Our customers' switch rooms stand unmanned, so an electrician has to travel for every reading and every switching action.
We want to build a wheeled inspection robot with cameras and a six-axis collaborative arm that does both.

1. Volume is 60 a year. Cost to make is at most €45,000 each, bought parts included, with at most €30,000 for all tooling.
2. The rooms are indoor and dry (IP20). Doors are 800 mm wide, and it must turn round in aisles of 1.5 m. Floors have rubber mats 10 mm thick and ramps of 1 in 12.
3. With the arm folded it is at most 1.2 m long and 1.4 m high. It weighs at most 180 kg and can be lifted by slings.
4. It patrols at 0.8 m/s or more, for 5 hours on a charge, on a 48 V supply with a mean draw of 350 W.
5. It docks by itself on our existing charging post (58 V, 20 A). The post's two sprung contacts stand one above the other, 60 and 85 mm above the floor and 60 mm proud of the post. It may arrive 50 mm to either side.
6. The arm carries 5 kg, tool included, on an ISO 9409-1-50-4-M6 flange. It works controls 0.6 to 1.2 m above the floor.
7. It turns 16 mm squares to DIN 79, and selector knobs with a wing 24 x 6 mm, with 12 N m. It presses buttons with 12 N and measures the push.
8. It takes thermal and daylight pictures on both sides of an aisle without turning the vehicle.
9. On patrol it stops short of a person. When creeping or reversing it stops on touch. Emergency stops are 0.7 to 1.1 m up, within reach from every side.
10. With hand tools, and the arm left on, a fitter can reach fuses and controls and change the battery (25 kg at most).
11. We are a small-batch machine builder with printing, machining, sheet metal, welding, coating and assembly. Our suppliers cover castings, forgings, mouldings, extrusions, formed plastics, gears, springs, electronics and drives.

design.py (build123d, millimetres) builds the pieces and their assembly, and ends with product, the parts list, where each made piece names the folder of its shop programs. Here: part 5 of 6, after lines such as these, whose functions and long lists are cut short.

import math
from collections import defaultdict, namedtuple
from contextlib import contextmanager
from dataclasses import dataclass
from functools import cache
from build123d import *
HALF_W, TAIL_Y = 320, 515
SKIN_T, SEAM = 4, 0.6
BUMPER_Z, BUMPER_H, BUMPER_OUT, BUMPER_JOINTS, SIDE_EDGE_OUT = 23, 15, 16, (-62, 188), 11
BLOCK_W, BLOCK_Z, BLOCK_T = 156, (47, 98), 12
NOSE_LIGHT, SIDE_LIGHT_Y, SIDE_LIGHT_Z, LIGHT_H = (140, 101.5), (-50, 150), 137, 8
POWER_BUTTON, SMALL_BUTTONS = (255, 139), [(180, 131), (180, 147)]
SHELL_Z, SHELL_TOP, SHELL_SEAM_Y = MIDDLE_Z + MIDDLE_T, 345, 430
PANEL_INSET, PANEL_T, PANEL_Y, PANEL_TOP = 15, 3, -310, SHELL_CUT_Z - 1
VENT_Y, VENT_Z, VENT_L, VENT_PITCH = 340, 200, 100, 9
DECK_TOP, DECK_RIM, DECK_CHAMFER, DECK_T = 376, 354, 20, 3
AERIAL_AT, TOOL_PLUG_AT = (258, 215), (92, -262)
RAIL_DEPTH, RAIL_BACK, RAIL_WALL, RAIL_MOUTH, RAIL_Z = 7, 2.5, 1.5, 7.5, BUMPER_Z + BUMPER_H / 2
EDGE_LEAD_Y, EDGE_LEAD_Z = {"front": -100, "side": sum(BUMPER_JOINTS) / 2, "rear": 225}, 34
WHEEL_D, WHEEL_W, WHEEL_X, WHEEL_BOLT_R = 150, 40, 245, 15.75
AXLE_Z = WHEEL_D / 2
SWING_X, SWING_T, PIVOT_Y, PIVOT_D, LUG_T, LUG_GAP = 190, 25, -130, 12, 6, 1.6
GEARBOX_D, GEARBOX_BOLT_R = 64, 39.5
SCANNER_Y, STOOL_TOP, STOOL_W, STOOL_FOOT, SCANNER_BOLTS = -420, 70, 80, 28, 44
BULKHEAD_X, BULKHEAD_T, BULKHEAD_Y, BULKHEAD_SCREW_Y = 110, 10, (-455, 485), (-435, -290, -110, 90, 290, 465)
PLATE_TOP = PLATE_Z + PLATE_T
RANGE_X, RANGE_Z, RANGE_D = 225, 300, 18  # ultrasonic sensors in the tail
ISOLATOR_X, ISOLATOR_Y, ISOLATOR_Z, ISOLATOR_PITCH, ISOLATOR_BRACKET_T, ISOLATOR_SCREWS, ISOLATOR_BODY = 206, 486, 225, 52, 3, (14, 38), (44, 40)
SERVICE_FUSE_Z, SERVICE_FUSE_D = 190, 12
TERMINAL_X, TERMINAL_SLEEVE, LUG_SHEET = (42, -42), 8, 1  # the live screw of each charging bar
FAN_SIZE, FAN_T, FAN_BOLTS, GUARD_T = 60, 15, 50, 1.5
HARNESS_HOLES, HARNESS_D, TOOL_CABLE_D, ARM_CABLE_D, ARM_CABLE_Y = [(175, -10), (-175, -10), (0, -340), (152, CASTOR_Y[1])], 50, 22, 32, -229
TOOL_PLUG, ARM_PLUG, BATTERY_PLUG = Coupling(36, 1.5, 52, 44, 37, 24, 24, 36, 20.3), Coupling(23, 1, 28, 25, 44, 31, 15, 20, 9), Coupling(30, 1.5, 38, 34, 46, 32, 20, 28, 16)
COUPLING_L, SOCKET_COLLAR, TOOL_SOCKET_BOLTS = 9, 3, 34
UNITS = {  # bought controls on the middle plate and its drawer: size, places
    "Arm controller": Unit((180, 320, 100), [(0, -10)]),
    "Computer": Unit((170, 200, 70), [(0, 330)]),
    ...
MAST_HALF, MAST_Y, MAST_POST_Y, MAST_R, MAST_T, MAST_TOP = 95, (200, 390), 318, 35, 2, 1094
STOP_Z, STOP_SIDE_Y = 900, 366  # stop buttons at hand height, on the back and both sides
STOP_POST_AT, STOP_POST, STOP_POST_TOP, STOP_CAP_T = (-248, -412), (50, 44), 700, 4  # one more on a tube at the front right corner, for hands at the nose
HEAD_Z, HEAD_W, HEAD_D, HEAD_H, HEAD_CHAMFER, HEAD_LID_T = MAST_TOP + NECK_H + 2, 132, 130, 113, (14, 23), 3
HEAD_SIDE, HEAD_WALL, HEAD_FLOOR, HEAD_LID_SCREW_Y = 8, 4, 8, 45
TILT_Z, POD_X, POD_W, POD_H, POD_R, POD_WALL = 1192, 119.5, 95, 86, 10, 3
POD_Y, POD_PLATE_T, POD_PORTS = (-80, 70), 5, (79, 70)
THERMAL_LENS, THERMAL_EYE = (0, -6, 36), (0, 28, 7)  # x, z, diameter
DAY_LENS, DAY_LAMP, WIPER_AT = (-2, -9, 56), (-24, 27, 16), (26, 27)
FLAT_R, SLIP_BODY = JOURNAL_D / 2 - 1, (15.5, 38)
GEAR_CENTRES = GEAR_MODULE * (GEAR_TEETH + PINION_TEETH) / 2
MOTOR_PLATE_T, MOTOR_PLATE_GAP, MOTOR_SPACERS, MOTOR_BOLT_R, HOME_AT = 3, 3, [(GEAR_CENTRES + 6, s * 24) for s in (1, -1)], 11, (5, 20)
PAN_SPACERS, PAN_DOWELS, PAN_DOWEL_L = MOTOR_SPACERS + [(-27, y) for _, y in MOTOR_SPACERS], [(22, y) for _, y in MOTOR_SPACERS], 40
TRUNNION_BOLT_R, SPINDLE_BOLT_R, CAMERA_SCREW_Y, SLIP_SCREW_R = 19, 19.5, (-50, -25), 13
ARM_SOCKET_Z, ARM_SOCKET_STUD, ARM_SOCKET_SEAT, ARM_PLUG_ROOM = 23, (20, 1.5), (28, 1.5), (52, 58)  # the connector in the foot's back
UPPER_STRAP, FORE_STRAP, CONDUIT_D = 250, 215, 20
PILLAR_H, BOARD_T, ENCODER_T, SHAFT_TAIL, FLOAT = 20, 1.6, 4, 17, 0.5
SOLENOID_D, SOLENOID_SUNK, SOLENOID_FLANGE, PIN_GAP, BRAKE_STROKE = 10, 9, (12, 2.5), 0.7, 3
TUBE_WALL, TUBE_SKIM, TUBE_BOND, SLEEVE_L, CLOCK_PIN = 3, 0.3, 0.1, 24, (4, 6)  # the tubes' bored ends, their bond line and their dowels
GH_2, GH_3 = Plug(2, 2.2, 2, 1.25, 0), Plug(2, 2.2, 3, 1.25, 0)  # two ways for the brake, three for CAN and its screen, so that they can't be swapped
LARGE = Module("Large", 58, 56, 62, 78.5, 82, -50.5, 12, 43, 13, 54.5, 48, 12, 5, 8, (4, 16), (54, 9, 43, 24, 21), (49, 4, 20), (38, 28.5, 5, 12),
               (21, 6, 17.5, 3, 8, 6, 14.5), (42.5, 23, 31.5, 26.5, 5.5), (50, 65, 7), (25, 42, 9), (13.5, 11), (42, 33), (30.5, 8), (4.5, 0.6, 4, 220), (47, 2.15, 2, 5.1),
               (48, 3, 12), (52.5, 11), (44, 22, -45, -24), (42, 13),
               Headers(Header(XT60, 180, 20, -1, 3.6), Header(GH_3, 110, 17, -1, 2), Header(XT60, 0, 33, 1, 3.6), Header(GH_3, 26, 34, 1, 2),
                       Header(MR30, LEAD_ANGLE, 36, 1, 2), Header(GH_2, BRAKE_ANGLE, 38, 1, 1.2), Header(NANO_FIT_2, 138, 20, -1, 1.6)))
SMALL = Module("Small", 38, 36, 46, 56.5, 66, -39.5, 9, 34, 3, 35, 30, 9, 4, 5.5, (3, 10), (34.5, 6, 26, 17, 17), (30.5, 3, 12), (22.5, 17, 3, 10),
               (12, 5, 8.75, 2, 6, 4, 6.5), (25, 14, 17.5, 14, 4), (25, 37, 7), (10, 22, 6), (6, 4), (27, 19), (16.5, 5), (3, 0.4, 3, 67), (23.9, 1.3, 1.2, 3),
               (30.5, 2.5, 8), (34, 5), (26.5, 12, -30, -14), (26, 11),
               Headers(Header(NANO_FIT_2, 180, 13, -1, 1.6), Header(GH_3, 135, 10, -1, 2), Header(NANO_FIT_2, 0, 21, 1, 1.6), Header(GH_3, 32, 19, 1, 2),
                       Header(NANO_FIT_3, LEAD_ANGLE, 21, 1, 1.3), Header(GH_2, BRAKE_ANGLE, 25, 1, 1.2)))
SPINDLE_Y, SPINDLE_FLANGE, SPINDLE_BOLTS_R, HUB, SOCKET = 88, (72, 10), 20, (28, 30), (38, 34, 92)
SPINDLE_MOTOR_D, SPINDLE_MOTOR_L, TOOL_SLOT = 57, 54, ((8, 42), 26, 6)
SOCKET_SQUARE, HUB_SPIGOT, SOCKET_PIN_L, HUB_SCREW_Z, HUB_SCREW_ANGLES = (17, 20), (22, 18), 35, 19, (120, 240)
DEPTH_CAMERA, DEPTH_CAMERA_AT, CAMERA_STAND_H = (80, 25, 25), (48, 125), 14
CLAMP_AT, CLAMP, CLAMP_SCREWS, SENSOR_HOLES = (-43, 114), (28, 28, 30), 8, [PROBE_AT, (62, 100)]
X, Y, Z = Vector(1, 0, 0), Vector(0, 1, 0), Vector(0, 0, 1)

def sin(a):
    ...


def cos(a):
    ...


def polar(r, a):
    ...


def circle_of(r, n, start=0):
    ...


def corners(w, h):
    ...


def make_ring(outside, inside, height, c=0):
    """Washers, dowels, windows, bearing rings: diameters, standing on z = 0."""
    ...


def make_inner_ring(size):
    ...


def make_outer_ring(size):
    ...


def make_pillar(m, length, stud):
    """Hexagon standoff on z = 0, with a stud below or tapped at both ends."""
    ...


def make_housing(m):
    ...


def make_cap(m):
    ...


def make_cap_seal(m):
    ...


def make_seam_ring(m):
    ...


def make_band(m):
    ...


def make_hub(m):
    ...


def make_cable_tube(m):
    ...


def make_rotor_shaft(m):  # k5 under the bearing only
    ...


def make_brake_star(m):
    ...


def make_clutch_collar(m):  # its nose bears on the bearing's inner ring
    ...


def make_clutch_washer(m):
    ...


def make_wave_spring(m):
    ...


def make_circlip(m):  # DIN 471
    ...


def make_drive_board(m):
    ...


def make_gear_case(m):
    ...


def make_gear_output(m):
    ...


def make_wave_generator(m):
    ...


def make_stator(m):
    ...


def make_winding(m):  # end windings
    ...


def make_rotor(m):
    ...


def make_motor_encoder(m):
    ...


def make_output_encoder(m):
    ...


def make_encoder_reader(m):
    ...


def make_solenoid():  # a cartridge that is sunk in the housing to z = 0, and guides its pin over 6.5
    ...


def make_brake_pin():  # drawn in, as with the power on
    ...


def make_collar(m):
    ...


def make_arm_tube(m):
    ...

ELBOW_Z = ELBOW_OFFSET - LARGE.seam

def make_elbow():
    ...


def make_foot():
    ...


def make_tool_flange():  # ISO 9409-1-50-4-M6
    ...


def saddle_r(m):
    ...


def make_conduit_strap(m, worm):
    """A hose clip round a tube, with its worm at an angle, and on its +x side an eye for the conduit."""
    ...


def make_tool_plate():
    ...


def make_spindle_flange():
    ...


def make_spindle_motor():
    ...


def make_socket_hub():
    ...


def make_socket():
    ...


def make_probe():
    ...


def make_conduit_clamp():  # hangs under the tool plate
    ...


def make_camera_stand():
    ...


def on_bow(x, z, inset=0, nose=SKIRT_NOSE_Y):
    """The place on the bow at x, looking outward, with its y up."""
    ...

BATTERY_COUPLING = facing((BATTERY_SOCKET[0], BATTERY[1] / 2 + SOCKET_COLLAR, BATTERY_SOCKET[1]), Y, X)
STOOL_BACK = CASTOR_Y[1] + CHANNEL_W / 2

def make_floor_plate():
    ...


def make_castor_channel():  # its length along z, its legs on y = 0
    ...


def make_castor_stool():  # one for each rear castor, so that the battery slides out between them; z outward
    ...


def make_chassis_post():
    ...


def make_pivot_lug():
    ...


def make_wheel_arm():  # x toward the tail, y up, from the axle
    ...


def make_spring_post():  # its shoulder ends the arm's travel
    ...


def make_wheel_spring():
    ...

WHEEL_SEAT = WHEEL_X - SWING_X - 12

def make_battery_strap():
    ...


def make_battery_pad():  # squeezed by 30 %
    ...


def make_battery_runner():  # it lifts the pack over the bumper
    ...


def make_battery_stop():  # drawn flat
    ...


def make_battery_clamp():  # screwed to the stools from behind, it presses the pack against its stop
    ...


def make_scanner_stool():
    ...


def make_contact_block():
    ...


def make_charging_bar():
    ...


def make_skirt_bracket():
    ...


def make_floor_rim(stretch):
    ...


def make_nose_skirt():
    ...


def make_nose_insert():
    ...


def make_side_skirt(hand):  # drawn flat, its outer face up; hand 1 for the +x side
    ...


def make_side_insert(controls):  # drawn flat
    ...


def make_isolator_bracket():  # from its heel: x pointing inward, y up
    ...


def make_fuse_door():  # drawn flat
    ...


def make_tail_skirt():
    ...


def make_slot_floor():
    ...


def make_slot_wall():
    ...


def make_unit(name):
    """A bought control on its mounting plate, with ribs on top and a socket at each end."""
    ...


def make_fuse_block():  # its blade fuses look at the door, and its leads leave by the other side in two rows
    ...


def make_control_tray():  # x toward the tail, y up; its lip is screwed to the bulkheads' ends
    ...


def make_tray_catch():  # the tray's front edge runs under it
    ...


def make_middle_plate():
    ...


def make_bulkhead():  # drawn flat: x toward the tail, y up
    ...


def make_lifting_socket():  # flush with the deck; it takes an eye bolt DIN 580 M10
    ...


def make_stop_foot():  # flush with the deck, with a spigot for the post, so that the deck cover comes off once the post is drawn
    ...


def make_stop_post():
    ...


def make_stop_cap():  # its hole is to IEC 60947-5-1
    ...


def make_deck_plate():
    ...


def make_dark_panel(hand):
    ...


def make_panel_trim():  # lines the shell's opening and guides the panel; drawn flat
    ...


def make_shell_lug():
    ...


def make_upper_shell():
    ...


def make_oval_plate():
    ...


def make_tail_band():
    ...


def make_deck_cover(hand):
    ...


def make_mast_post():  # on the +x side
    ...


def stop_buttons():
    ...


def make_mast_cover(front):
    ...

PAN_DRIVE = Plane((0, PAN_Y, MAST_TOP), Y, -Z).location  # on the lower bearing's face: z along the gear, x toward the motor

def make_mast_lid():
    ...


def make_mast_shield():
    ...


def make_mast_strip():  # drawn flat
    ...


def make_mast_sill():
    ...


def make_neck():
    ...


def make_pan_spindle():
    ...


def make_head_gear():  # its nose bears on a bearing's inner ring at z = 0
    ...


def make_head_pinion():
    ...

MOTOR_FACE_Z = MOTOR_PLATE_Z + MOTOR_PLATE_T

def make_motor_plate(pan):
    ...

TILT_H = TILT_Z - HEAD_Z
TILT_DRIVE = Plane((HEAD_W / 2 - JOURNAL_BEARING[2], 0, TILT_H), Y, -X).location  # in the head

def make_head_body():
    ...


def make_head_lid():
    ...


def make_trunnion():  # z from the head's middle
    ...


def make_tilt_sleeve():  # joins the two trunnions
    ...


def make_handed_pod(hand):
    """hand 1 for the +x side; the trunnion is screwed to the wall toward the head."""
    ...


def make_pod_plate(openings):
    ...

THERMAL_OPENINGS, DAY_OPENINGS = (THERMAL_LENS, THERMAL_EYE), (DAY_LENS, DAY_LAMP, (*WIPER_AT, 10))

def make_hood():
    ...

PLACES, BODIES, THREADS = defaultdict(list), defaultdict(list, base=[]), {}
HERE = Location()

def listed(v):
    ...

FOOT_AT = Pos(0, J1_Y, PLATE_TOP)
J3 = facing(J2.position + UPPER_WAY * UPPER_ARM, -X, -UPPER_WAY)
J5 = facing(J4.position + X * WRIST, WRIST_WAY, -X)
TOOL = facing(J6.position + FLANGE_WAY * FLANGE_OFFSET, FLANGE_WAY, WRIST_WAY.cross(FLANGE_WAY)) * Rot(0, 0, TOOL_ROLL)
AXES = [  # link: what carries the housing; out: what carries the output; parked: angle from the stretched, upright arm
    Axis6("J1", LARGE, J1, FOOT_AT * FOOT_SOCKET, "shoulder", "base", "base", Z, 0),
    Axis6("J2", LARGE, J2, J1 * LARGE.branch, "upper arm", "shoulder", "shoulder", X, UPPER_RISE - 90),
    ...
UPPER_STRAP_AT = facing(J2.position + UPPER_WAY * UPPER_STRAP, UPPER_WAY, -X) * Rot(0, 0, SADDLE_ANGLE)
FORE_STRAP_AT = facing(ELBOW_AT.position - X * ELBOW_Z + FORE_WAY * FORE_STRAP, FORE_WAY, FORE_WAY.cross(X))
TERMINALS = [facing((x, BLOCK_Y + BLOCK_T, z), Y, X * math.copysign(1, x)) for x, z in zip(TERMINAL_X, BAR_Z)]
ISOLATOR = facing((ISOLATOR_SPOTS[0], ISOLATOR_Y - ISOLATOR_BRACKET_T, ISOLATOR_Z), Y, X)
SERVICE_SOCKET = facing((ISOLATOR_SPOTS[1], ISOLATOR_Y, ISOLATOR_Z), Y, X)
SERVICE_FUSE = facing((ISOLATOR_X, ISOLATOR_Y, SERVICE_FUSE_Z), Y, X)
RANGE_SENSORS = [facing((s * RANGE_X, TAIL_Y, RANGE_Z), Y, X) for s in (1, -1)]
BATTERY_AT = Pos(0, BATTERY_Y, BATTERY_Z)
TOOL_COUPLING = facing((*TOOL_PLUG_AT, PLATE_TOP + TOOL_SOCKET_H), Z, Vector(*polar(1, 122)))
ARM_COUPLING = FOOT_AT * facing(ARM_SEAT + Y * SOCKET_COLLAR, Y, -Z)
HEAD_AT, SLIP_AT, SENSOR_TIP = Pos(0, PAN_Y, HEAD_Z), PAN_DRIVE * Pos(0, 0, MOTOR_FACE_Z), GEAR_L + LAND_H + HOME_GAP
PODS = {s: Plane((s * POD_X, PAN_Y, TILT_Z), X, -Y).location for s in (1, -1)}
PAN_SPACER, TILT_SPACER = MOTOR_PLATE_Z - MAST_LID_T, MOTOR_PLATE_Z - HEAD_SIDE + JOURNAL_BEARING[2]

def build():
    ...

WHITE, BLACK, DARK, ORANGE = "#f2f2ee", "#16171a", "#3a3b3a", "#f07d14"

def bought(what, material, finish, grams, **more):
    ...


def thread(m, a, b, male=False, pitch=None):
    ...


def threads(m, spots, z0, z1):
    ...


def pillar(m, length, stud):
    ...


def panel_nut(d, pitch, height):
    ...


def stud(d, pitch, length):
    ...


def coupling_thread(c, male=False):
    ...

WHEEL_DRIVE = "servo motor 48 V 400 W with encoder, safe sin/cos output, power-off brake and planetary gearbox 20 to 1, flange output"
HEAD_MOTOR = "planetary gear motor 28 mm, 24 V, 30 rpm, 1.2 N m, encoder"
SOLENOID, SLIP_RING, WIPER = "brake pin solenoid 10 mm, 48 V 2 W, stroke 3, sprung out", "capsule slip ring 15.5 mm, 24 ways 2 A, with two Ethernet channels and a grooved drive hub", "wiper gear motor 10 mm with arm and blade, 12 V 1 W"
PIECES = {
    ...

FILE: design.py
    "Wheel drive": bought(WHEEL_DRIVE, "aluminium, steel and copper", "black paint", 3100, threads=threads(5, circle_of(GEARBOX_BOLT_R, 4, 45), 0, -8)),
    "Wheel drive flange": bought(WHEEL_DRIVE, "alloy steel", "steel", 340, threads=threads(5, circle_of(WHEEL_BOLT_R, 6), WHEEL_SEAT, WHEEL_SEAT - 12)),
    "Drive wheel": bought("flange drive wheel 150 x 40, polyurethane on aluminium, 250 kg", "polyurethane", "dark grey", 1000),
    "Battery": bought("lithium iron phosphate battery 48 V 40 Ah, with management board, 80 A fuse, protection and thermistor", "steel case", "#24466e paint", 20000,
                      threads=[thread(BATTERY_PLUG.thread, *(listed((BATTERY_COUPLING * Pos(0, 0, z)).position) for z in (0, COUPLING_L)), True, BATTERY_PLUG.pitch)]),
    "Battery plug": bought("keyed right-angle battery plug, 2 poles, 60 V 100 A, touch-proof, screwed ring M30", "PA6", "orange plastic", 70, threads=coupling_thread(BATTERY_PLUG)),
    "Arm socket": bought("keyed hybrid socket M23, 2 poles 60 V 30 A and 4 signals, stud M20 x 1.5", "brass", "nickel", 45,
                         threads=[*coupling_thread(ARM_PLUG, True), thread(ARM_SOCKET_STUD[0], (0, 0, -SOCKET_COLLAR), (0, 0, -20), True, ARM_SOCKET_STUD[1])]),
    "Arm plug": bought("keyed right-angle hybrid plug M23, 2 poles 60 V 30 A and 4 signals", "brass", "nickel", 90, threads=coupling_thread(ARM_PLUG)),
    "Tool socket": bought("keyed flange socket M36 with a USB-A coupler and 4 poles 24 V 5 A", "PA6", BLACK + " plastic", 45, threads=coupling_thread(TOOL_PLUG, True)),
    "Tool plug": bought("keyed plug M36 for a moulded USB-A lead and 4 poles 24 V 5 A, split right-angle hood for a 20 mm conduit", "PA6", BLACK + " plastic", 55, threads=coupling_thread(TOOL_PLUG)),
    "Laser scanner": bought("safety laser scanner 270 degrees, 24 V 4 W, Ethernet, two safe outputs, and two input pairs that switch four field sets", "aluminium and PC", "#c9452f plastic", 250, threads=threads(4, corners(SCANNER_BOLTS, SCANNER_BOLTS), 0, 8)),
    "Front safety edge": bought("safety bumper 15 high, 13 deep and 34 across the nose, with clip foot, two-channel, made to order, 1450 long", "rubber EPDM", "black rubber", 520),
    "Rear safety edge": bought("safety bumper 15 high, 13 deep and 25 across the tail, with clip foot, two-channel, made to order, 1250 long", "rubber EPDM", "black rubber", 390),
    "Side safety edge": bought("safety edge 15 x 8 with clip foot, two-channel, 248 long", "rubber EPDM", "black rubber", 38),
    **{stretch + " edge rail": bought(f"C-rail {BUMPER_H} x {RAIL_DEPTH} for a safety edge, sold with it, shaped and drilled to order, {length} long", "aluminium 6063-T6", BLACK + " anodised", round(0.156 * length))
       for stretch, length in [("Front", 1380), ("Side", 248), ("Rear", 1240)]},
    "Range sensor": bought("ultrasonic range sensor M18, 24 V 1 W, 1.5 m", "PBT", BLACK + " plastic", 25, threads=stud(RANGE_D, 1, 12)),
    "Range sensor nut": panel_nut(RANGE_D, 1, 4),
    "Nose light": bought("green LED strip in a PVC diffuser, 24 V 3 W, 280 long", "PVC", "#5dffa8 plastic", 14),
    "Side light": bought("green LED strip in a PVC diffuser, 24 V 2 W, 200 long", "PVC", "#5dffa8 plastic", 10),
    "Power button": bought("latching push switch 19 mm, blue ring lamp, 48 V 2 A", "stainless steel", "#8f8fe6 plastic", 25, threads=stud(19, 1, 12)),
    "Power button nut": panel_nut(19, 1, 3),
    "Small button": bought("push button 8 mm, 24 V 1 A", "stainless steel", "dark grey", 5, threads=stud(8, 0.75, 12)),
    "Small button nut": panel_nut(8, 0.75, 2),
    "Stop button": bought("emergency stop button 22 mm, 40 mm head, twist release, 2 NC", "PA6", "red plastic", 55, threads=stud(22, 1.5, 14)),
    "Stop button nut": panel_nut(22, 1.5, 6),
    "Battery isolator": bought("battery isolator switch 48 V 100 A, key removable when off, M22 neck", "PA6", "red plastic", 110, threads=[thread(22, (0, 0, 0), (0, 0, 14), True, 1.5)]),
    "Service socket": bought("charging socket 22 mm, 2 poles, 58 V 10 A, touch-proof", "PA6", BLACK + " plastic", 20, threads=stud(22, 1.5, 12)),
    "Isolator nut": panel_nut(22, 1.5, 5),
    "Service fuse": bought("panel fuse holder M12 with a fuse 10 A, 125 V DC", "PA6", BLACK + " plastic", 8, threads=stud(SERVICE_FUSE_D, 1, 12)),
    "Service fuse nut": panel_nut(SERVICE_FUSE_D, 1, 3),
    "Terminal sleeve": bought(f"spacer sleeve {TERMINAL_SLEEVE} x 4.3 x {BLOCK_T}", "brass", "nickel", 3.6),
    "Cable lug": bought("crimp ring lug M4, 6 mm2", "copper", "tin", 2.5),
    "Fan": bought("fan 60 x 15, 24 V 2 W", "PBT", BLACK + " plastic", 40),
    "Cover pillar": pillar(4, DECK_TOP - DECK_T - PLATE_TOP, 8),
    "Aerial": bought("rod aerial 2.4 and 5 GHz, M12 stud", "glass fibre", "#8d8c84 plastic", 60, threads=stud(12, 1, 14)),
    "Aerial nut": panel_nut(12, 1, 3),
    "Head bearing inner ring": {"bought": "BEARING 6805"},
    "Head bearing outer ring": {"bought": "BEARING 6805"},
    "Head motor": bought(HEAD_MOTOR, "steel and copper", "steel", 170, threads=threads(3, [(0, s * MOTOR_BOLT_R) for s in (1, -1)], 0, 6)),
    "Head motor shaft": bought(HEAD_MOTOR, "steel", "steel", 7),
    "Pan motor spacer": pillar(3, PAN_SPACER, 0),
    "Tilt motor spacer": pillar(3, TILT_SPACER, 0),
    "Home sensor": bought("inductive proximity sensor M4 x 0.5, 24 V, 0.8 mm on steel", "stainless steel", "steel", 3, threads=[thread(4, (0, 0, 0), (0, 0, 22), True, 0.5)]),
    "Slip ring": bought(SLIP_RING, "PBT and gold contacts", BLACK + " plastic", 18),
    "Slip ring rotor": bought(SLIP_RING, "PBT and gold contacts", BLACK + " plastic", 4),
    "Daylight camera": bought("zoom block camera, 12 V 5 W, Ethernet", "aluminium and glass", "black", 300, threads=[thread(3, (0, POD_WALL - POD_H / 2, -y), (0, POD_WALL - POD_H / 2 + 7, -y)) for y in CAMERA_SCREW_Y]),
    "Thermal camera": bought("thermal camera core 640 x 512, 12 V 3 W, Ethernet", "aluminium", "black", 190, threads=[thread(3, (0, POD_WALL - POD_H / 2, -y), (0, POD_WALL - POD_H / 2 + 7, -y)) for y in CAMERA_SCREW_Y]),
    "Daylight window": bought("window 56 mm in a flush bright bezel", "glass", "#77787c glass", 25),
    "Window bezel": bought("window 56 mm in a flush bright bezel", "aluminium", "aluminium", 5),
    "Thermal lens": bought("infrared window 36 mm, coated", "chalcogenide glass", "#c9a23c glass", 22),
    "Lamp": bought("white LED lamp 16 mm, 12 V 2 W", "PC", "#e8e8e0 plastic", 3),
    "Light sensor": bought("light sensor 7 mm, 12 V", "PC", "#d0d0c8 plastic", 1),
    "Wiper drive": bought(WIPER, "stainless steel", "bright steel", 14),
    "Wiper arm": bought(WIPER, "stainless steel", "bright steel", 6),
    "Wiper blade": bought(WIPER, "rubber EPDM", "black rubber", 0.4),
}


# Battery  48 V, 80 A fuse inside; 10 mm2 through the isolator to the fuse block, which has a live bus and one behind the contactor
# Switched 48 V, 25 A to the arm controller, 20 A (30 A peak) to each wheel driver, in 2.5 mm2 silicone cable
#          24 V, 6 A from the drive converter to the motion controller's bridges and tool output: pan, tilt and spindle
# Live     24 V, 10 A: computer, safety relay, the motion controller's logic, scanner, fans, lights
#          12 V, 5 A: wireless switch, cameras, lamp, wiper; the power button starts and stops both converters
#          charging, 58 V 20 A: the two bars, dead until the charge relay closes
# Service  58 V 8 A from the socket through a diode and its own 10 A fuse to the isolator's battery side: the socket is dead without a
#          charger, and a charger feeds nothing but the pack while the isolator is off
# Start    if the feedback contacts of contactor and precharge relay show both open, the safety relay closes the precharge relay. The drives'
#          6 mF charge through 10 ohm (5.8 A at most, 10 J); once the wheel drivers report under 3 V of difference, the contactor closes on 60 A
# Stop     each of the four stop buttons (in series, on two inputs) opens the safety relay's instant outputs to the arm controller, both wheel drivers and the motion controller,
#          which brake at once; half a second later it drops the contactor, and every drive is dead. The scanner and the four safety edges
#          stop the drives by the instant outputs alone, and then allow creeping away from what tripped them
# Speed    the safety relay reads both wheels' sin/cos encoders, and switches the scanner's field: 0.6 m ahead of the bumper up to 1 m/s (the base
#          stops in 0.35), 0.25 m up to 0.5 m/s (0.11), none up to 0.15 m/s, at cabinet and dock (13 mm, within the bumper's travel). It stops the base
#          over 0.15 m/s in reverse (12 mm), or if the wheels differ by over 0.1 m/s: 12 degrees a second, from which a flank stops in 7 mm.
#          Two ultrasonic sensors on the motion controller look out behind
# J1-J3    motor 10 A, 18 A peak, in 1 mm2 on a 30 A plug; 48 V runs from board to board in 2.5 mm2 on 60 A plugs, and the arm controller
#          shares out its 25 A. Both encoders and the brake pin hang on the joint's own board; CAN runs beside the 48 V
# J4-J6    motor 1.5 A, 4 A peak; 48 V in 0.5 mm2 on 8 A plugs, behind a 7 A fuse on the board of J3; a 120 ohm plug ends the bus
# Wheels   motor, encoder and brake on a wheel driver each, in one cable; the encoder's safe output on the safety relay; CAN from the motion controller
# Head     pan motor, its encoder and home sensor on the motion controller. The slip ring's 24 ways take the tilt motor (2), its encoder (4)
#          and its sensor (3) from there too, 12 V (2) and two Ethernet lines (8); lamp, wiper and light sensor are on their camera's outputs
# Tool     switched 24 V and CAN from the motion controller to the spindle's driver and the force sensor, USB from the computer to the depth
#          camera. Both end at the socket on the deck. From its plug two leads lie in a slit conduit outside the arm, where they bend in loops
# Arm      48 V and CAN in one cable from the arm controller to the plug at the foot
# The wrists' small plugs are put on the crimped leads after these are threaded
CABLES = []
BEND, HARNESS_Z, SOCKET_Z, LOW_Z, LOW_X, TOOL_LEAD = 3.2, 280, SHELL_Z + 22, 137, 176, 4  # the harness crosses above the drawer
LANES = (-365, -200, -40, 30, 140, 230, 345, 375, 410)  # through the bulkheads' windows
FRONT, REAR = -1, 1
RED, GREY, YELLOW, VIOLET = "red rubber", "grey rubber", "yellow rubber", "violet rubber"
POLES = ["black rubber", RED]
SHOULDER_LOOP = [("base", (20, 240, 90), 110, 8), ("shoulder", (-195, 235, 142), 260, 20), ("upper arm", (-10, 117, 163), 10, 0)]  # from the foot: place, heading, rise
ELBOW_LOOP = [(80, -24, 120), (54, -92, 150), (-58, -44, 184), (7, 92, 154)]  # the conduit's corners, from J3
WRIST_LOOP = [(-9, 83, 223), (136, 10, 234), (192, -30, 311), (126, 14, 395), (74, 51, 345)]  # and from J5
CONDUIT_END = Vector(CLAMP_AT[0], CLAMP_AT[1] - CLAMP[1] / 2, CLAMP[0] / 2 - CLAMP[2] - 6)


def run(body, at, *points):
    return [(body, (at * Pos(*p)).position) for p in points]


def fixed(*points):
    return run("base", HERE, *points)


def laid(d, corners):
    """A cable's way along straights, bent round each corner as widely as its legs allow."""
    legs = [b - a for (_, a), (_, b) in zip(corners, corners[1:])]
    needs = [0, *(BEND * d * math.tan(math.radians(a.get_angle(b) / 2)) for a, b in zip(legs, legs[1:])), 0]
    share = [min(1, (leg.length - 0.3) / (a + b + 0.01)) for leg, a, b in zip(legs, needs, needs[1:])]
    ways = [leg.normalized() for leg in legs]
    through = [(*corners[0], ways[0])]
    for k, (body, p) in enumerate(corners[1:-1], 1):
        cut = needs[k] * min(share[k - 1:k + 1])
        through += [(body, p - ways[k - 1] * cut, ways[k - 1]), (body, p + ways[k] * cut, ways[k])][:1 + (cut > 0.1)]
    return [*through, (*corners[-1], ways[-1])]


def lay(d, through, finish="black rubber"):
    CABLES.append({"d": d, "finish": finish, "through": [[body, listed(p), listed(v)] for body, p, v in through]})


def cable(d, corners, finish="black rubber"):
    lay(d, laid(d, corners), finish)


def core_at(axis, header, k):
    """A core's place in the module, whose x looks outward, and its run from the header's mouth to the back of the plug."""
    plug, m = header.plug, axis.m
    aside = 0 if plug in (GH_2, GH_3) else header.sense * plug.pitch * (k - (plug.cores - 1) / 2)
    at = axis.at * Rot(0, 0, header.angle) * Pos(0, aside, m.board_z - BOARD_T - plug.height)
    return at, run(axis.link, at, (header.mouth, 0, 0), (header.mouth + header.sense * plug.out, 0, 0))


def shaft_lane(axis, at):
    """From behind the board through the hollow shaft, in which the lead twists, to the hub."""
    m, p = axis.m, (axis.at.inverse() * at).position
    return run(axis.link, axis.at, p, (p.X, p.Y, m.shaft_end + 15)) + run(axis.out, axis.at, (p.X, p.Y, m.seam - 12))


def from_shaft_plug(axis, header, k=0, lane=0):
    at, plug = core_at(axis, header, k)
    return plug + shaft_lane(axis, at * Pos(lane, 0, 0))


def through_window(axis, d, x, y, z, goal):
    """From behind the board through its notch and the housing's window, to the point of the branch that is in line with the goal."""
    m, p = axis.m, (axis.at.inverse() * Pos(goal)).position
    (_, _, z0, z1), outside = m.window, m.r + d / 2 + 1
    return run(axis.link, axis.at, (x, y, z), (x, y, z0 + (z1 - z0) / 4), (outside, y, z1 - (z1 - z0) / 4), (outside, p.Y, p.Z))


def from_branch_plug(axis, header, k, goal):
    m, (at, plug) = axis.m, core_at(axis, header, k)
    p, inside = (axis.at.inverse() * at).position, m.bore - header.lead / 2 - 0.3
    if header.plug != GH_3:
        return plug + through_window(axis, header.lead, inside, p.Y, p.Z, goal)
    return plug + run(axis.link, at, (header.mouth + header.plug.out + 8, 0, 0)) + through_window(axis, header.lead, *((inside - 5, 6) if m is LARGE else (inside - 0.6, 3)), p.Z, goal)


def lay_arm():
    j1, j2, j3, j4, j5, j6 = AXES
    spout = (ARM_COUPLING * Pos(0, 0, ARM_PLUG.spout_z)).position
    cable(ARM_PLUG.lead, port("Arm controller", REAR) + fixed((spout.X, spout.Y, HARNESS_Z), spout))
    for k, finish in [*enumerate(POLES), (2, VIOLET)]:  # minus, plus, CAN
        bus, core = k == 2, k % 2
        shaft = lambda axis: axis.m.headers.shaft_bus if bus else axis.m.headers.wrists if axis is j3 else axis.m.headers.shaft
        inward = lambda axis: from_shaft_plug(axis, shaft(axis), core, bus * (6 if axis.m is LARGE else -2.4))
        outward = lambda axis, goal: from_branch_plug(axis, axis.m.headers.branch_bus if bus else axis.m.headers.branch, core, goal)
        in_tube = lambda axis: (axis.at * Pos(axis.m.reach, 5 * (k - 1), 0)).position
        foot = inward(j1)[-1][1]
        pin = (ARM_COUPLING * Pos(-5 * bus, (2.5 - 5 * core) * (not bus), -20)).position
        cable(shaft(j1).lead, fixed(pin, (foot.X, foot.Y, pin.Z)) + inward(j1)[::-1], finish)
        cable(shaft(j2).lead, outward(j1, inward(j2)[-1][1]) + inward(j2)[::-1], finish)
        cable(shaft(j2).lead, outward(j2, in_tube(j2)) + outward(j3, in_tube(j2))[::-1], finish)
        bend = inward(j3)[-1][1] - X * (ELBOW_Z + 12)
        cable(shaft(j3).lead, inward(j3) + [("forearm", bend)] + outward(j4, in_tube(j4))[::-1], finish)
        for near, far in [(j4, j5), (j5, j6)]:
            cable(shaft(near).lead, inward(near) + outward(far, inward(near)[-1][1])[::-1], finish)
    for axis in AXES:
        m, motor, brake = axis.m, axis.m.headers.motor, axis.m.headers.brake
        for k in range(motor.plug.cores):
            at, plug = core_at(axis, motor, k)
            z, rim = m.board_z - BOARD_T - motor.plug.height, m.bore - motor.lead / 2 - 0.6
            heights = [(m.motor[0] - 4, m.stack_end - m.motor[4]), (m.star[0] + 2, m.web - 1), (rim, m.web - 12), (rim, z)]
            cable(motor.lead, run(axis.link, at, *((r, 0, h - z) for r, h in heights)) + plug[::-1], "blue rubber")
        at, _ = core_at(axis, brake, 0)
        up, rim = PILLAR_H + BOARD_T + brake.plug.height, m.bore - brake.lead - 0.6
        for y in (brake.lead / 2, -brake.lead / 2):
            cable(brake.lead, run(axis.link, at, (m.pin_r + 4.5, y, up - SOLENOID_FLANGE[1]), (rim, y, up - 12), (rim, y, 0), (brake.mouth, y, 0)), YELLOW)


def conduit_way():
    """It is held at the deck, the upper arm and the tool."""
    large, small = saddle_r(LARGE), saddle_r(SMALL)
    spout = run("base", TOOL_COUPLING, (4, 0, TOOL_PLUG.spout_z), (TOOL_PLUG.reach + 4, 0, TOOL_PLUG.spout_z))
    loop = [(body, FOOT_AT.position + Vector(p), Vector(*polar(cos(rise), heading), sin(rise))) for body, p, heading, rise in SHOULDER_LOOP]
    along_arm = (run("upper arm", UPPER_STRAP_AT, (large, 0, -15), (large, 0, 65)) + run("upper arm", J3, *ELBOW_LOOP[:2]) + run("forearm", J3, *ELBOW_LOOP[2:])
                 + run("forearm", FORE_STRAP_AT, (small, 0, -80), (small, 0, 154)) + run("wrist 1", J5, *WRIST_LOOP[:2]) + run("wrist 2", J5, *WRIST_LOOP[2:])
                 + run("tool", TOOL * Pos(CONDUIT_END), (0, CLAMP[1] + 55, 0), (0, 2, 0)))
    return laid(CONDUIT_D, spout) + loop + laid(CONDUIT_D, along_arm)

def lay_tool_leads():
    case, camera, end = SPINDLE_MOTOR_D / 2, (DEPTH_CAMERA_AT[0] - DEPTH_CAMERA[0] / 2, DEPTH_CAMERA_AT[1], 36), CONDUIT_END
    to_camera = [(-72, 84, end.Z + 10), (-88, 92, 14), (-72, 102, camera[2]), (-30, *camera[1:]), camera]
    to_spindle = [(end.X, end.Y - 16, -86), (0, 125, -90), (55, 100, -84), (58, SPINDLE_Y, -42), (case, SPINDLE_Y, -42)]
    lay(CONDUIT_D, conduit_way())
    for s, start, last in [(1, port("Computer", REAR, 55), to_camera), (-1, port("Motion controller", FRONT, 30), to_spindle)]:
        aside = X * s * (TOOL_LEAD / 2 + 0.3)
        harness(TOOL_LEAD, start, run("base", Pos(*TOOL_PLUG_AT) * Pos(aside), (0, 0, PLATE_TOP + 8), (0, 0, HARNESS_Z)), GREY)
        inside = [(body, p - aside, v) for body, p, v in conduit_way()[:-1]]
        lay(TOOL_LEAD, inside + laid(2 * TOOL_LEAD, run("tool", TOOL, end - aside, end - aside - Y * 16, *last)))
    cable(5, run("tool", TOOL, *((*at, h) for at, heights in zip(SENSOR_HOLES, [(0, 26), (26, -28)]) for h in heights), (case, SPINDLE_Y, -28)), "white rubber")


def port(name, end, dx=0, k=0, upper=False):
    """From a control's front or rear socket up to the harness."""
    (x, y), half = UNITS[name].at[k], UNITS[name].size[1] / 2 + 2
    z, out = (SOCKET_Z + 30, half + 17) if upper else (SOCKET_Z, half + 28)
    return fixed((x + dx, y + end * half, z), (x + dx, y + end * out, z), (x + dx, y + end * out, HARNESS_Z))


def rise(hole, dx, dy, *points):
    """From under the middle plate through one of its holes up to the harness."""
    x, y = HARNESS_HOLES[hole][0] + dx, HARNESS_HOLES[hole][1] + dy
    return fixed(*points, (x, y, points[-1][2]), (x, y, HARNESS_Z))


def from_tail(at, dx, depth):
    """From the back of what stands in the isolator's bracket to the harness."""
    p = at.position + X * dx - Y * depth
    return fixed(p, p - Y * 22, (p.X, p.Y - 65, HARNESS_Z))


def harness(d, a, b, finish="black rubber"):
    """Joins two ends, through the nearest windows of the bulkheads that lie between."""
    p, q, lift = a[-1][1], b[-1][1], Z * (len(CABLES) % 6) * 2.5
    walls = sorted((s * BULKHEAD_X + side for s in (-1, 1) for side in (-24, 24) if min(p.X, q.X) < s * BULKHEAD_X < max(p.X, q.X)), reverse=p.X > q.X)
    ways = [[p, *(Vector(x, lane, HARNESS_Z) for x in walls), q] for lane in LANES]
    shortest = min(ways, key=lambda points: sum((v - u).length ** 2 for u, v in zip(points, points[1:])))
    cable(d, a[:-1] + fixed(*(v + lift for v in shortest)) + b[-2::-1], finish)


def lay_power():
    fuse = lambda k: port("Main fuse", FRONT, 9.5 * (k - 3.5))
    small_fuse = lambda k: port("Main fuse", FRONT, 14 * (k - 2), upper=True)
    leads = [BATTERY_AT * BATTERY_COUPLING * Pos(0, s * 3.8, BATTERY_PLUG.spout_z) for s in (1, -1)]
    minus, plus = (rise(3, 14, dy, at.position, at.position + X * 45, (HARNESS_HOLES[3][0] + 14, STOOL_BACK + 10, at.position.Z)) for at, dy in zip(leads, (-6, 6)))
    harness(7, minus, fuse(0))
    cable(7, plus[:-1] + fixed((plus[-1][1].X, plus[-1][1].Y, ISOLATOR_Z)) + from_tail(ISOLATOR, -12, ISOLATOR_BODY[1])[:1], RED)
    harness(3, from_tail(SERVICE_SOCKET, -4, 28), small_fuse(4))
    holder, stud_in = SERVICE_FUSE * Pos(0, 0, -30), ISOLATOR * Pos(-12, -7, -ISOLATOR_BODY[1])
    cable(3, run("base", holder, (-2, 0, 0), (-2, 0, -11), (-2, -20, -11)) + run("base", stud_in, (36, 0, -24), (0, 0, -18), (0, 0, 0)), RED)
    for d, a, b in [(7, from_tail(ISOLATOR, 10, ISOLATOR_BODY[1]), fuse(6)), (7, fuse(1), port("Contactor", REAR, -8)), (7, port("Contactor", FRONT, -8), fuse(7)),
                    (3, from_tail(SERVICE_SOCKET, 4, 28), port("Service diode", REAR)),
                    (3, port("Service diode", FRONT), run("base", holder, (2, 0, 0), (2, 0, -11), (2, SERVICE_FUSE_Z - HARNESS_Z, -11))),
                    (3, small_fuse(0), port("Precharge relay", FRONT, 8)), (3, port("Precharge relay", FRONT), port("Precharge resistor", REAR)),
                    (3, port("Precharge resistor", FRONT), port("Contactor", FRONT)),
                    (8.5, fuse(5), port("Arm controller", REAR, 20)), (8.5, fuse(4), port("Wheel driver", REAR, 20)), (8.5, fuse(2), port("Wheel driver", REAR, 0, 1)),
                    (8.5, fuse(3), port("Charge relay", REAR, 5)), (5, small_fuse(3), port("Drive converter", FRONT, -15)),
                    (5, small_fuse(2), port("Converter 24 V", REAR, -30)), (4, small_fuse(1), port("Converter 12 V", REAR, 18)),
                    (5, port("Drive converter", FRONT, 15), port("Motion controller", REAR, 32)), (4, port("Converter 24 V", FRONT, 28), port("Computer", REAR, -50)),
                    (4, port("Converter 24 V", FRONT, 14), port("Safety relay", FRONT, -29)), (4, port("Converter 24 V", FRONT, -28), port("Motion controller", REAR, -32)),
                    (4, port("Converter 12 V", REAR, 8), port("Wireless switch", FRONT, 28))]:
        harness(d, a, b, RED)
    for k, (s, lug) in enumerate(zip((1, -1), TERMINALS)):
        end, out = ((lug * Pos(x, 0, 3)).position for x in (18, 42))
        harness(6, rise(2, s * 13, -8, end, out, (out.X, out.Y + 36, 110), (out.X, -348, 110)), port("Charge relay", FRONT, s * 8), POLES[k])
        (x, y), top, arm = HARNESS_HOLES[k], AXLE_Z + GEARBOX_D / 2 + 6, ("left", "right")[k] + " wheel arm"
        cable(7, port("Wheel driver", REAR, -s * 20, k)[:1] + fixed((s * 195, y - 22, SOCKET_Z), (x - s * 10, y - 4, SOCKET_Z)) + run(arm, HERE, (x - s * 10, y - 4, top), (s * (SWING_X - 106), y + 5, top)), "orange rubber")
        fan = (s * (HALF_W - PANEL_INSET - PANEL_T - 8), VENT_Y)
        harness(3, fixed((*fan, VENT_Z + FAN_SIZE / 2), (*fan, HARNESS_Z)), port("Converter 24 V", REAR, -10 - 10 * k))
    y, z = POWER_BUTTON
    harness(3, rise(0, 1, 19, (HALF_W - SKIN_T - 32, y, z), (LOW_X, y, z)), port("Converter 24 V", FRONT))
    harness(3, port("Converter 24 V", REAR, 5), port("Converter 12 V", FRONT, 20))


def edge_lead(stretch, k, dx, dy):
    """From a safety edge through its rail and the rim, round the wheel and up to the harness; k is 1 on the -x side."""
    s, y, x = 1 - 2 * k, EDGE_LEAD_Y[stretch], HALF_W - 18
    inward = {"front": [(x, y, 108), (163, y, 108), (163, -55, LOW_Z)], "side": [(x, y, LOW_Z + 8), (x, 128, LOW_Z + 8), (LOW_X, 128, LOW_Z + 8)], "rear": [(x, y, LOW_Z + 4), (LOW_X - 6, y, LOW_Z + 4)]}[stretch]
    return rise(k, dx, dy, *((s * a, b, c) for a, b, c in [(HALF_W - SKIN_T + RAIL_BACK + 0.3, y, EDGE_LEAD_Z), (x, y, EDGE_LEAD_Z), *inward]))


def lay_stop_chain():
    relay = lambda end, k: port("Safety relay", end, 4.5 * k)
    for s, at in zip((1, -1), stop_buttons()):
        back, out = ((at * Pos(0, 0, -depth)).position for depth in (47, 62))
        harness(4, fixed(back, out, out - Z * 40, (out.X + 2 * s, MAST_POST_Y + 16, STOP_Z - 140), (out.X + 2 * s, MAST_POST_Y + 16, HARNESS_Z)), relay(REAR, 1 + s), YELLOW)
    for k, lead in enumerate([edge_lead("front", 0, -12, -14), edge_lead("side", 0, 8, 16), edge_lead("side", 1, -8, 16), edge_lead("rear", 0, -5, 17)]):
        harness(3, lead, relay(REAR, 3 + k), YELLOW)
    for k, x in enumerate((4, 11)):  # the scanner's supply and its two safe outputs; the two pairs that choose its field
        harness(4.5, rise(2, x, 10, (x, SCANNER_Y + 29, 110)), relay(FRONT, 5 + k), YELLOW)
    for k, (s, side) in enumerate([(1, "left"), (-1, "right")]):  # the wheels' speed
        x, y = s * (SWING_X - 155), HARNESS_HOLES[k][1] + 10
        harness(4, run(side + " wheel arm", HERE, (x, y, AXLE_Z + 28), (x, y, LOW_Z - 10)) + rise(k, -s * 14, 10, (s * BULKHEAD_X, y, LOW_Z)), relay(FRONT, 3 + k), YELLOW)
    for k, (y, z) in enumerate(SMALL_BUTTONS):  # reset, and start
        harness(3, rise(0, 6, -12 - 4 * k, (HALF_W - SKIN_T - 20, y, z), (LOW_X + 4, y, z)), relay(FRONT, 1 + k))
    for k, end in enumerate([port("Wheel driver", REAR), port("Wheel driver", REAR, -22, 1), port("Motion controller", REAR, 24), port("Arm controller", REAR, 45)]):
        harness(4, relay(FRONT, -k), end, YELLOW)
    for k, (name, dx) in enumerate((name, dx) for name in ("Contactor", "Precharge relay") for dx in (4, 10)):  # the coil and the feedback contact of each
        harness(4, relay(REAR, -2 - k), port(name, REAR, dx), YELLOW)


def lay_outer_stops():  # the leads of the mast's left button and of the post's
    back, out = ((stop_buttons()[2] * Pos(0, 0, -depth)).position for depth in (47, 62))
    down = (out.X + 2, MAST_POST_Y + 16)
    harness(4, fixed(back, out, out - Z * 40, (*down, STOP_Z - 140), (*down, HARNESS_Z)), port("Safety relay", REAR, 4.5), YELLOW)
    harness(4, fixed((*STOP_POST_AT, STOP_POST_TOP - 47), (*STOP_POST_AT, HARNESS_Z)), port("Safety relay", REAR, -4.5), YELLOW)


def lay_signals():
    for a, b in [(("Computer", REAR, 10), ("Arm controller", REAR, -40)), (("Computer", REAR, -20), ("Motion controller", REAR, 16)), (("Motion controller", REAR, 8), ("Wheel driver", FRONT, 20)),
                 (("Motion controller", REAR, -24), ("Wheel driver", FRONT, 22, 1))]:
        harness(4, port(*a), port(*b), GREY)
    harness(4, port("Motion controller", FRONT, 15), port("Charge relay", FRONT), GREY)
    harness(5, port("Computer", REAR, 35), port("Wireless switch", FRONT, -28), GREY)
    harness(5, rise(2, -4, 10, (-4, SCANNER_Y + 29, 110)), port("Wireless switch", FRONT, -20), GREY)
    for k, s in enumerate((1, -1)):
        harness(3, rise(k, s * 1, -18, (s * (HALF_W - SKIN_T), SIDE_LIGHT_Y[1] - 12, SIDE_LIGHT_Z), (s * LOW_X, SIDE_LIGHT_Y[1] - 12, SIDE_LIGHT_Z)), port("Motion controller", REAR, -16 + 4 * k))
    light = on_bow(NOSE_LIGHT[0] - 15, NOSE_LIGHT[1] + LIGHT_H / 2, SKIN_T)
    harness(3, rise(2, 6, -18, light.position, (light * Pos(0, 0, -25)).position, (110, -400, 110), (110, -358, 110)), port("Motion controller", FRONT))
    cable(3, fixed((*AERIAL_AT, DECK_TOP - 14), (*AERIAL_AT, HARNESS_Z)) + port("Wireless switch", FRONT, 20)[::-1])
    for k, at in enumerate(RANGE_SENSORS):
        harness(3, run("base", at, (0, 0, -45), (0, 0, -60), (0, RANGE_Z - HARNESS_Z, -100)), port("Motion controller", FRONT, -12 - 8 * k), GREY)


def lay_head():
    def up_mast(x, at):
        end = at.position
        return fixed(end, end - Z * 22, (x, MAST_POST_Y + 4, end.Z - 70), (x, MAST_POST_Y + 4, HARNESS_Z))
    motor_end, sensor_end = Pos(GEAR_CENTRES, 0, MOTOR_FACE_Z + 78), Pos(*HOME_AT, SENSOR_TIP + 22)
    slip = [SLIP_AT * Pos(x, y, SLIP_BODY[1]) for x, y in corners(5.4, 5.4)]
    for d, x, at, dx in [(4, -24, PAN_DRIVE * motor_end, 0), (3, 26, PAN_DRIVE * sensor_end, -4), (6, -16, slip[1], -8)]:
        harness(d, up_mast(x, at), port("Motion controller", REAR, dx))
    harness(4, up_mast(-8, slip[3]), port("Converter 12 V", REAR), RED)
    for k in (0, 2):
        harness(5, up_mast(18 - 4 * k, slip[k]), port("Wireless switch", FRONT, 4 * k), GREY)
    rotor, floor, tilt = (SLIP_AT * Pos(0, 0, -16)).position.Z - HEAD_Z, HEAD_FLOOR + 16, HEAD_AT * TILT_DRIVE
    cable(3, run("head", HEAD_AT, (-3, 4, rotor), (-3, 4, floor), (-44, GEAR_CENTRES, floor + 8), (-44, GEAR_CENTRES, TILT_H - 13)))
    cable(2, run("head", HEAD_AT, (1, 5, rotor)) + run("head", tilt * sensor_end, (0, 0, 9), (0, 0, 0)))
    for s, length, fittings in [(1, 90, [(DAY_LAMP[:2], 0), (WIPER_AT, -20)]), (-1, 55, [(THERMAL_EYE[:2], 0)])]:
        front, side = -POD_Y[0], -s * (POD_W / 2 - 12)
        back = front - 22 - length
        loop = run("head", HEAD_AT, (s * 2, 0, rotor), (s * 2, 0, floor - 2), (s * 2, -34, floor - 2), (s * 2, -34, floor + 18))  # slack for the tilt
        cable(3, loop + run("pods", HEAD_AT, (s * 2, 0, floor + 18), (s * 2, 0, TILT_H)) + run("pods", PODS[s], (side, 0, 0), (side, 0, back - 25), (0, 0, back - 25), (0, 0, back)), GREY)
        for (x, y), z in fittings:
            for core in (x - 0.8, x + 0.8):
                cable(1.5, run("pods", PODS[s], (core, y, front + z), (core, y, 30), (core - 0.3 * x, POD_WALL - POD_H / 2 + 58, 20)))


def lay_cables():
    lay_power()
    lay_stop_chain()
    lay_signals()
    lay_head()
    lay_arm()
    lay_tool_leads()
    lay_outer_stops()


if __name__ == "__main__":
    build()
    assembly = Compound(children=[
        PLACES["Floor plate"][0] * make_floor_plate(),  # Floor plate-1
        PLACES["Castor channel"][0] * make_castor_channel(),  # Castor channel-1
        *[at * make_castor_stool() for at in PLACES["Castor stool"]],  # Castor stool
        PLACES["Front rim"][0] * make_floor_rim("front"),  # Front rim-1
        PLACES["Rear rim"][0] * make_floor_rim("rear"),  # Rear rim-1
        *[at * make_chassis_post() for at in PLACES["Chassis post"]],  # Chassis post
        *[at * make_pivot_lug() for at in PLACES["Pivot lug"]],  # Pivot lug
        *[at * make_wheel_arm() for at in PLACES["Wheel arm"]],  # Wheel arm
        *[at * make_spring_post() for at in PLACES["Spring post"]],  # Spring post
        *[at * make_wheel_spring() for at in PLACES["Wheel spring"]],  # Wheel spring
        *[at * make_battery_strap() for at in PLACES["Battery strap"]],  # Battery strap
        *[at * make_battery_pad() for at in PLACES["Battery pad"]],  # Battery pad
        *[at * make_battery_runner() for at in PLACES["Battery runner"]],  # Battery runner
        PLACES["Battery stop"][0] * make_battery_stop(),  # Battery stop-1
        PLACES["Battery clamp"][0] * make_battery_clamp(),  # Battery clamp-1
        PLACES["Isolator bracket"][0] * make_isolator_bracket(),  # Isolator bracket-1
        *[at * make_lifting_socket() for at in PLACES["Lifting socket"]],  # Lifting socket
        PLACES["Stop post foot"][0] * make_stop_foot(),  # Stop post foot-1
        PLACES["Stop post"][0] * make_stop_post(),  # Stop post-1
        PLACES["Stop post cap"][0] * make_stop_cap(),  # Stop post cap-1
        PLACES["Fuse door"][0] * make_fuse_door(),  # Fuse door-1
        PLACES["Scanner stool"][0] * make_scanner_stool(),  # Scanner stool-1
        PLACES["Contact block"][0] * make_contact_block(),  # Contact block-1
        *[at * make_charging_bar() for at in PLACES["Charging bar"]],  # Charging bar
        *[at * make_skirt_bracket() for at in PLACES["Skirt bracket"]],  # Skirt bracket
        PLACES["Nose skirt"][0] * make_nose_skirt(),  # Nose skirt-1
        PLACES["Nose insert"][0] * make_nose_insert(),  # Nose insert-1
        PLACES["Left side skirt"][0] * make_side_skirt(1),  # Left side skirt-1
        PLACES["Right side skirt"][0] * make_side_skirt(-1),  # Right side skirt-1
        PLACES["Left side insert"][0] * make_side_insert(True),  # Left side insert-1
        PLACES["Right side insert"][0] * make_side_insert(False),  # Right side insert-1
        PLACES["Tail skirt"][0] * make_tail_skirt(),  # Tail skirt-1
        PLACES["Slot floor"][0] * make_slot_floor(),  # Slot floor-1
        PLACES["Slot wall"][0] * make_slot_wall(),  # Slot wall-1
        PLACES["Middle plate"][0] * make_middle_plate(),  # Middle plate-1
        *[at * make_bulkhead() for at in PLACES["Bulkhead"]],  # Bulkhead
        PLACES["Deck plate"][0] * make_deck_plate(),  # Deck plate-1
        PLACES["Left dark panel"][0] * make_dark_panel(1),  # Left dark panel-1
        PLACES["Right dark panel"][0] * make_dark_panel(-1),  # Right dark panel-1
        *[at * make_panel_trim() for at in PLACES["Panel trim"]],  # Panel trim
        PLACES["Control tray"][0] * make_control_tray(),  # Control tray-1
        PLACES["Tray catch"][0] * make_tray_catch(),  # Tray catch-1
        *[at * make_shell_lug() for at in PLACES["Shell lug"]],  # Shell lug
        PLACES["Upper shell"][0] * make_upper_shell(),  # Upper shell-1
        PLACES["Oval plate"][0] * make_oval_plate(),  # Oval plate-1
        PLACES["Tail band"][0] * make_tail_band(),  # Tail band-1
        PLACES["Left deck cover"][0] * make_deck_cover(1),  # Left deck cover-1
        PLACES["Right deck cover"][0] * make_deck_cover(-1),  # Right deck cover-1
        *[at * make_mast_post() for at in PLACES["Mast post"]],  # Mast post
        PLACES["Mast lid"][0] * make_mast_lid(),  # Mast lid-1
        PLACES["Mast front cover"][0] * make_mast_cover(True),  # Mast front cover-1
        PLACES["Mast rear cover"][0] * make_mast_cover(False),  # Mast rear cover-1
        PLACES["Mast shield"][0] * make_mast_shield(),  # Mast shield-1
        PLACES["Mast strip"][0] * make_mast_strip(),  # Mast strip-1
        PLACES["Mast sill"][0] * make_mast_sill(),  # Mast sill-1
        PLACES["Neck"][0] * make_neck(),  # Neck-1
        PLACES["Pan spindle"][0] * make_pan_spindle(),  # Pan spindle-1
        *[at * make_head_gear() for at in PLACES["Head gear"]],  # Head gear
        *[at * make_head_pinion() for at in PLACES["Head pinion"]],  # Head pinion
        PLACES["Pan motor plate"][0] * make_motor_plate(True),  # Pan motor plate-1
        PLACES["Tilt motor plate"][0] * make_motor_plate(False),  # Tilt motor plate-1
        PLACES["Head body"][0] * make_head_body(),  # Head body-1
        PLACES["Head lid"][0] * make_head_lid(),  # Head lid-1
        *[at * make_trunnion() for at in PLACES["Trunnion"]],  # Trunnion
        PLACES["Tilt sleeve"][0] * make_tilt_sleeve(),  # Tilt sleeve-1
        PLACES["Daylight pod"][0] * make_handed_pod(1),  # Daylight pod-1
        PLACES["Thermal pod"][0] * make_handed_pod(-1),  # Thermal pod-1
        PLACES["Daylight front"][0] * make_pod_plate(DAY_OPENINGS),  # Daylight front-1
        PLACES["Thermal front"][0] * make_pod_plate(THERMAL_OPENINGS),  # Thermal front-1
        *[at * make_pod_plate(()) for at in PLACES["Pod back"]],  # Pod back
        *[at * make_hood() for at in PLACES["Hood"]],  # Hood
        PLACES["Arm foot"][0] * make_foot(),  # Arm foot-1
        PLACES["Elbow"][0] * make_elbow(),  # Elbow-1
        PLACES["Tool flange"][0] * make_tool_flange(),  # Tool flange-1
        PLACES["Tool plate"][0] * make_tool_plate(),  # Tool plate-1
        PLACES["Spindle flange"][0] * make_spindle_flange(),  # Spindle flange-1
        PLACES["Socket hub"][0] * make_socket_hub(),  # Socket hub-1
        PLACES["Socket"][0] * make_socket(),  # Socket-1
        PLACES["Probe"][0] * make_probe(),  # Probe-1
        PLACES["Conduit clamp"][0] * make_conduit_clamp(),  # Conduit clamp-1
        PLACES["Camera stand"][0] * make_camera_stand(),  # Camera stand-1
        *[at * make_housing(LARGE) for at in PLACES["Large housing"]],  # Large housing
        *[at * make_cap(LARGE) for at in PLACES["Large cap"]],  # Large cap
        *[at * make_cap_seal(LARGE) for at in PLACES["Large cap seal"]],  # Large cap seal
        *[at * make_seam_ring(LARGE) for at in PLACES["Large seam ring"]],  # Large seam ring
        *[at * make_band(LARGE) for at in PLACES["Large band"]],  # Large band
        *[at * make_hub(LARGE) for at in PLACES["Large hub"]],  # Large hub
        *[at * make_cable_tube(LARGE) for at in PLACES["Large cable tube"]],  # Large cable tube
        *[at * make_rotor_shaft(LARGE) for at in PLACES["Large rotor shaft"]],  # Large rotor shaft
        *[at * make_brake_star(LARGE) for at in PLACES["Large brake star"]],  # Large brake star
        *[at * make_clutch_collar(LARGE) for at in PLACES["Large clutch collar"]],  # Large clutch collar
        *[at * make_clutch_washer(LARGE) for at in PLACES["Large clutch washer"]],  # Large clutch washer
        *[at * make_wave_spring(LARGE) for at in PLACES["Large wave spring"]],  # Large wave spring
        *[at * make_circlip(LARGE) for at in PLACES["Large circlip"]],  # Large circlip
        *[at * make_drive_board(LARGE) for at in PLACES["Large drive board"]],  # Large drive board
        *[at * make_collar(LARGE) for at in PLACES["Large collar"]],  # Large collar
        PLACES["Large arm tube"][0] * make_arm_tube(LARGE),  # Large arm tube-1
        *[at * make_gear_case(LARGE) for at in PLACES["Large gear case"]],  # Large gear case
        *[at * make_gear_output(LARGE) for at in PLACES["Large gear output"]],  # Large gear output
        *[at * make_wave_generator(LARGE) for at in PLACES["Large wave generator"]],  # Large wave generator
        *[at * make_stator(LARGE) for at in PLACES["Large stator"]],  # Large stator
        *[at * make_winding(LARGE) for at in PLACES["Large winding"]],  # Large winding
        *[at * make_rotor(LARGE) for at in PLACES["Large rotor"]],  # Large rotor
        *[at * make_inner_ring(LARGE.bearing) for at in PLACES["Large rotor bearing inner ring"]],  # Large rotor bearing inner ring
        *[at * make_outer_ring(LARGE.bearing) for at in PLACES["Large rotor bearing outer ring"]],  # Large rotor bearing outer ring
        *[at * make_inner_ring(LARGE.tube_bearing) for at in PLACES["Large tube bearing inner ring"]],  # Large tube bearing inner ring
        *[at * make_outer_ring(LARGE.tube_bearing) for at in PLACES["Large tube bearing outer ring"]],  # Large tube bearing outer ring
        *[at * make_motor_encoder(LARGE) for at in PLACES["Large motor encoder ring"]],  # Large motor encoder ring
        *[at * make_output_encoder(LARGE) for at in PLACES["Large output encoder ring"]],  # Large output encoder ring
        *[at * make_encoder_reader(LARGE) for at in PLACES["Large encoder reader"]],  # Large encoder reader
        *[at * make_pillar(LARGE.pillar[1], PILLAR_H, 6) for at in PLACES["Large board pillar"]],  # Large board pillar
        *[at * make_pillar(LARGE.pillar[1], LARGE.pillar[2], 6) for at in PLACES["Large cap pillar"]],  # Large cap pillar
        *[at * make_housing(SMALL) for at in PLACES["Small housing"]],  # Small housing
        *[at * make_cap(SMALL) for at in PLACES["Small cap"]],  # Small cap
        *[at * make_cap_seal(SMALL) for at in PLACES["Small cap seal"]],  # Small cap seal
        *[at * make_seam_ring(SMALL) for at in PLACES["Small seam ring"]],  # Small seam ring
        *[at * make_band(SMALL) for at in PLACES["Small band"]],  # Small band
        *[at * make_hub(SMALL) for at in PLACES["Small hub"]],  # Small hub
        *[at * make_cable_tube(SMALL) for at in PLACES["Small cable tube"]],  # Small cable tube
        *[at * make_rotor_shaft(SMALL) for at in PLACES["Small rotor shaft"]],  # Small rotor shaft
        *[at * make_brake_star(SMALL) for at in PLACES["Small brake star"]],  # Small brake star
        *[at * make_clutch_collar(SMALL) for at in PLACES["Small clutch collar"]],  # Small clutch collar
        *[at * make_clutch_washer(SMALL) for at in PLACES["Small clutch washer"]],  # Small clutch washer
        *[at * make_wave_spring(SMALL) for at in PLACES["Small wave spring"]],  # Small wave spring
        *[at * make_circlip(SMALL) for at in PLACES["Small circlip"]],  # Small circlip
        *[at * make_drive_board(SMALL) for at in PLACES["Small drive board"]],  # Small drive board
        *[at * make_collar(SMALL) for at in PLACES["Small collar"]],  # Small collar
        PLACES["Small arm tube"][0] * make_arm_tube(SMALL),  # Small arm tube-1
        *[at * make_gear_case(SMALL) for at in PLACES["Small gear case"]],  # Small gear case
        *[at * make_gear_output(SMALL) for at in PLACES["Small gear output"]],  # Small gear output
        *[at * make_wave_generator(SMALL) for at in PLACES["Small wave generator"]],  # Small wave generator
        *[at * make_stator(SMALL) for at in PLACES["Small stator"]],  # Small stator
        *[at * make_winding(SMALL) for at in PLACES["Small winding"]],  # Small winding
        *[at * make_rotor(SMALL) for at in PLACES["Small rotor"]],  # Small rotor
        *[at * make_inner_ring(SMALL.bearing) for at in PLACES["Small rotor bearing inner ring"]],  # Small rotor bearing inner ring
        *[at * make_outer_ring(SMALL.bearing) for at in PLACES["Small rotor bearing outer ring"]],  # Small rotor bearing outer ring
        *[at * make_inner_ring(SMALL.tube_bearing) for at in PLACES["Small tube bearing inner ring"]],  # Small tube bearing inner ring
        *[at * make_outer_ring(SMALL.tube_bearing) for at in PLACES["Small tube bearing outer ring"]],  # Small tube bearing outer ring
        *[at * make_motor_encoder(SMALL) for at in PLACES["Small motor encoder ring"]],  # Small motor encoder ring
        *[at * make_output_encoder(SMALL) for at in PLACES["Small output encoder ring"]],  # Small output encoder ring
        *[at * make_encoder_reader(SMALL) for at in PLACES["Small encoder reader"]],  # Small encoder reader
        *[at * make_pillar(SMALL.pillar[1], PILLAR_H, 6) for at in PLACES["Small board pillar"]],  # Small board pillar
        *[at * make_pillar(SMALL.pillar[1], SMALL.pillar[2], 6) for at in PLACES["Small cap pillar"]],  # Small cap pillar
        PLACES["Arm controller"][0] * make_unit("Arm controller"),  # Arm controller-1
        PLACES["Computer"][0] * make_unit("Computer"),  # Computer-1
        *[at * make_unit("Wheel driver") for at in PLACES["Wheel driver"]],  # Wheel driver
        PLACES["Contactor"][0] * make_unit("Contactor"),  # Contactor-1
        PLACES["Precharge relay"][0] * make_unit("Precharge relay"),  # Precharge relay-1
        PLACES["Precharge resistor"][0] * make_unit("Precharge resistor"),  # Precharge resistor-1
        PLACES["Service diode"][0] * make_unit("Service diode"),  # Service diode-1
        PLACES["Main fuse"][0] * make_fuse_block(),  # Main fuse-1
        PLACES["Safety relay"][0] * make_unit("Safety relay"),  # Safety relay-1
        PLACES["Charge relay"][0] * make_unit("Charge relay"),  # Charge relay-1
        PLACES["Converter 24 V"][0] * make_unit("Converter 24 V"),  # Converter 24 V-1
        PLACES["Converter 12 V"][0] * make_unit("Converter 12 V"),  # Converter 12 V-1
        PLACES["Drive converter"][0] * make_unit("Drive converter"),  # Drive converter-1
        PLACES["Wireless switch"][0] * make_unit("Wireless switch"),  # Wireless switch-1
        PLACES["Motion controller"][0] * make_unit("Motion controller"),  # Motion controller-1
        *[at * make_solenoid() for at in PLACES["Brake solenoid"]],  # Brake solenoid
        *[at * make_brake_pin() for at in PLACES["Brake pin"]],  # Brake pin
        PLACES["Upper arm strap"][0] * make_conduit_strap(LARGE, 195),  # Upper arm strap-1
        PLACES["Forearm strap"][0] * make_conduit_strap(SMALL, 225),  # Forearm strap-1
        PLACES["Wrist strap"][0] * make_ring(2 * SMALL.r + 2.4, 2 * SMALL.r, 3),  # Wrist strap-1
        *[at * make_ring(6, 0, 14, 0.4) for at in PLACES["Dowel"]],  # Dowel
        *[at * make_ring(6, 0, PAN_DOWEL_L, 0.4) for at in PLACES["Pan dowel"]],  # Pan dowel
        PLACES["Socket pin"][0] * make_ring(6, 0, SOCKET_PIN_L, 0.4),  # Socket pin-1
        *[at * make_ring(16, 8.4, 1.6) for at in PLACES["Washer M8"]],  # Washer M8

        *[at * make_ring(CLOCK_PIN[0], 0, CLOCK_PIN[1], 0.3) for at in PLACES["Clocking pin"]],  # Clocking pin
        PLACES["Spindle motor"][0] * make_spindle_motor(),  # Spindle motor-1
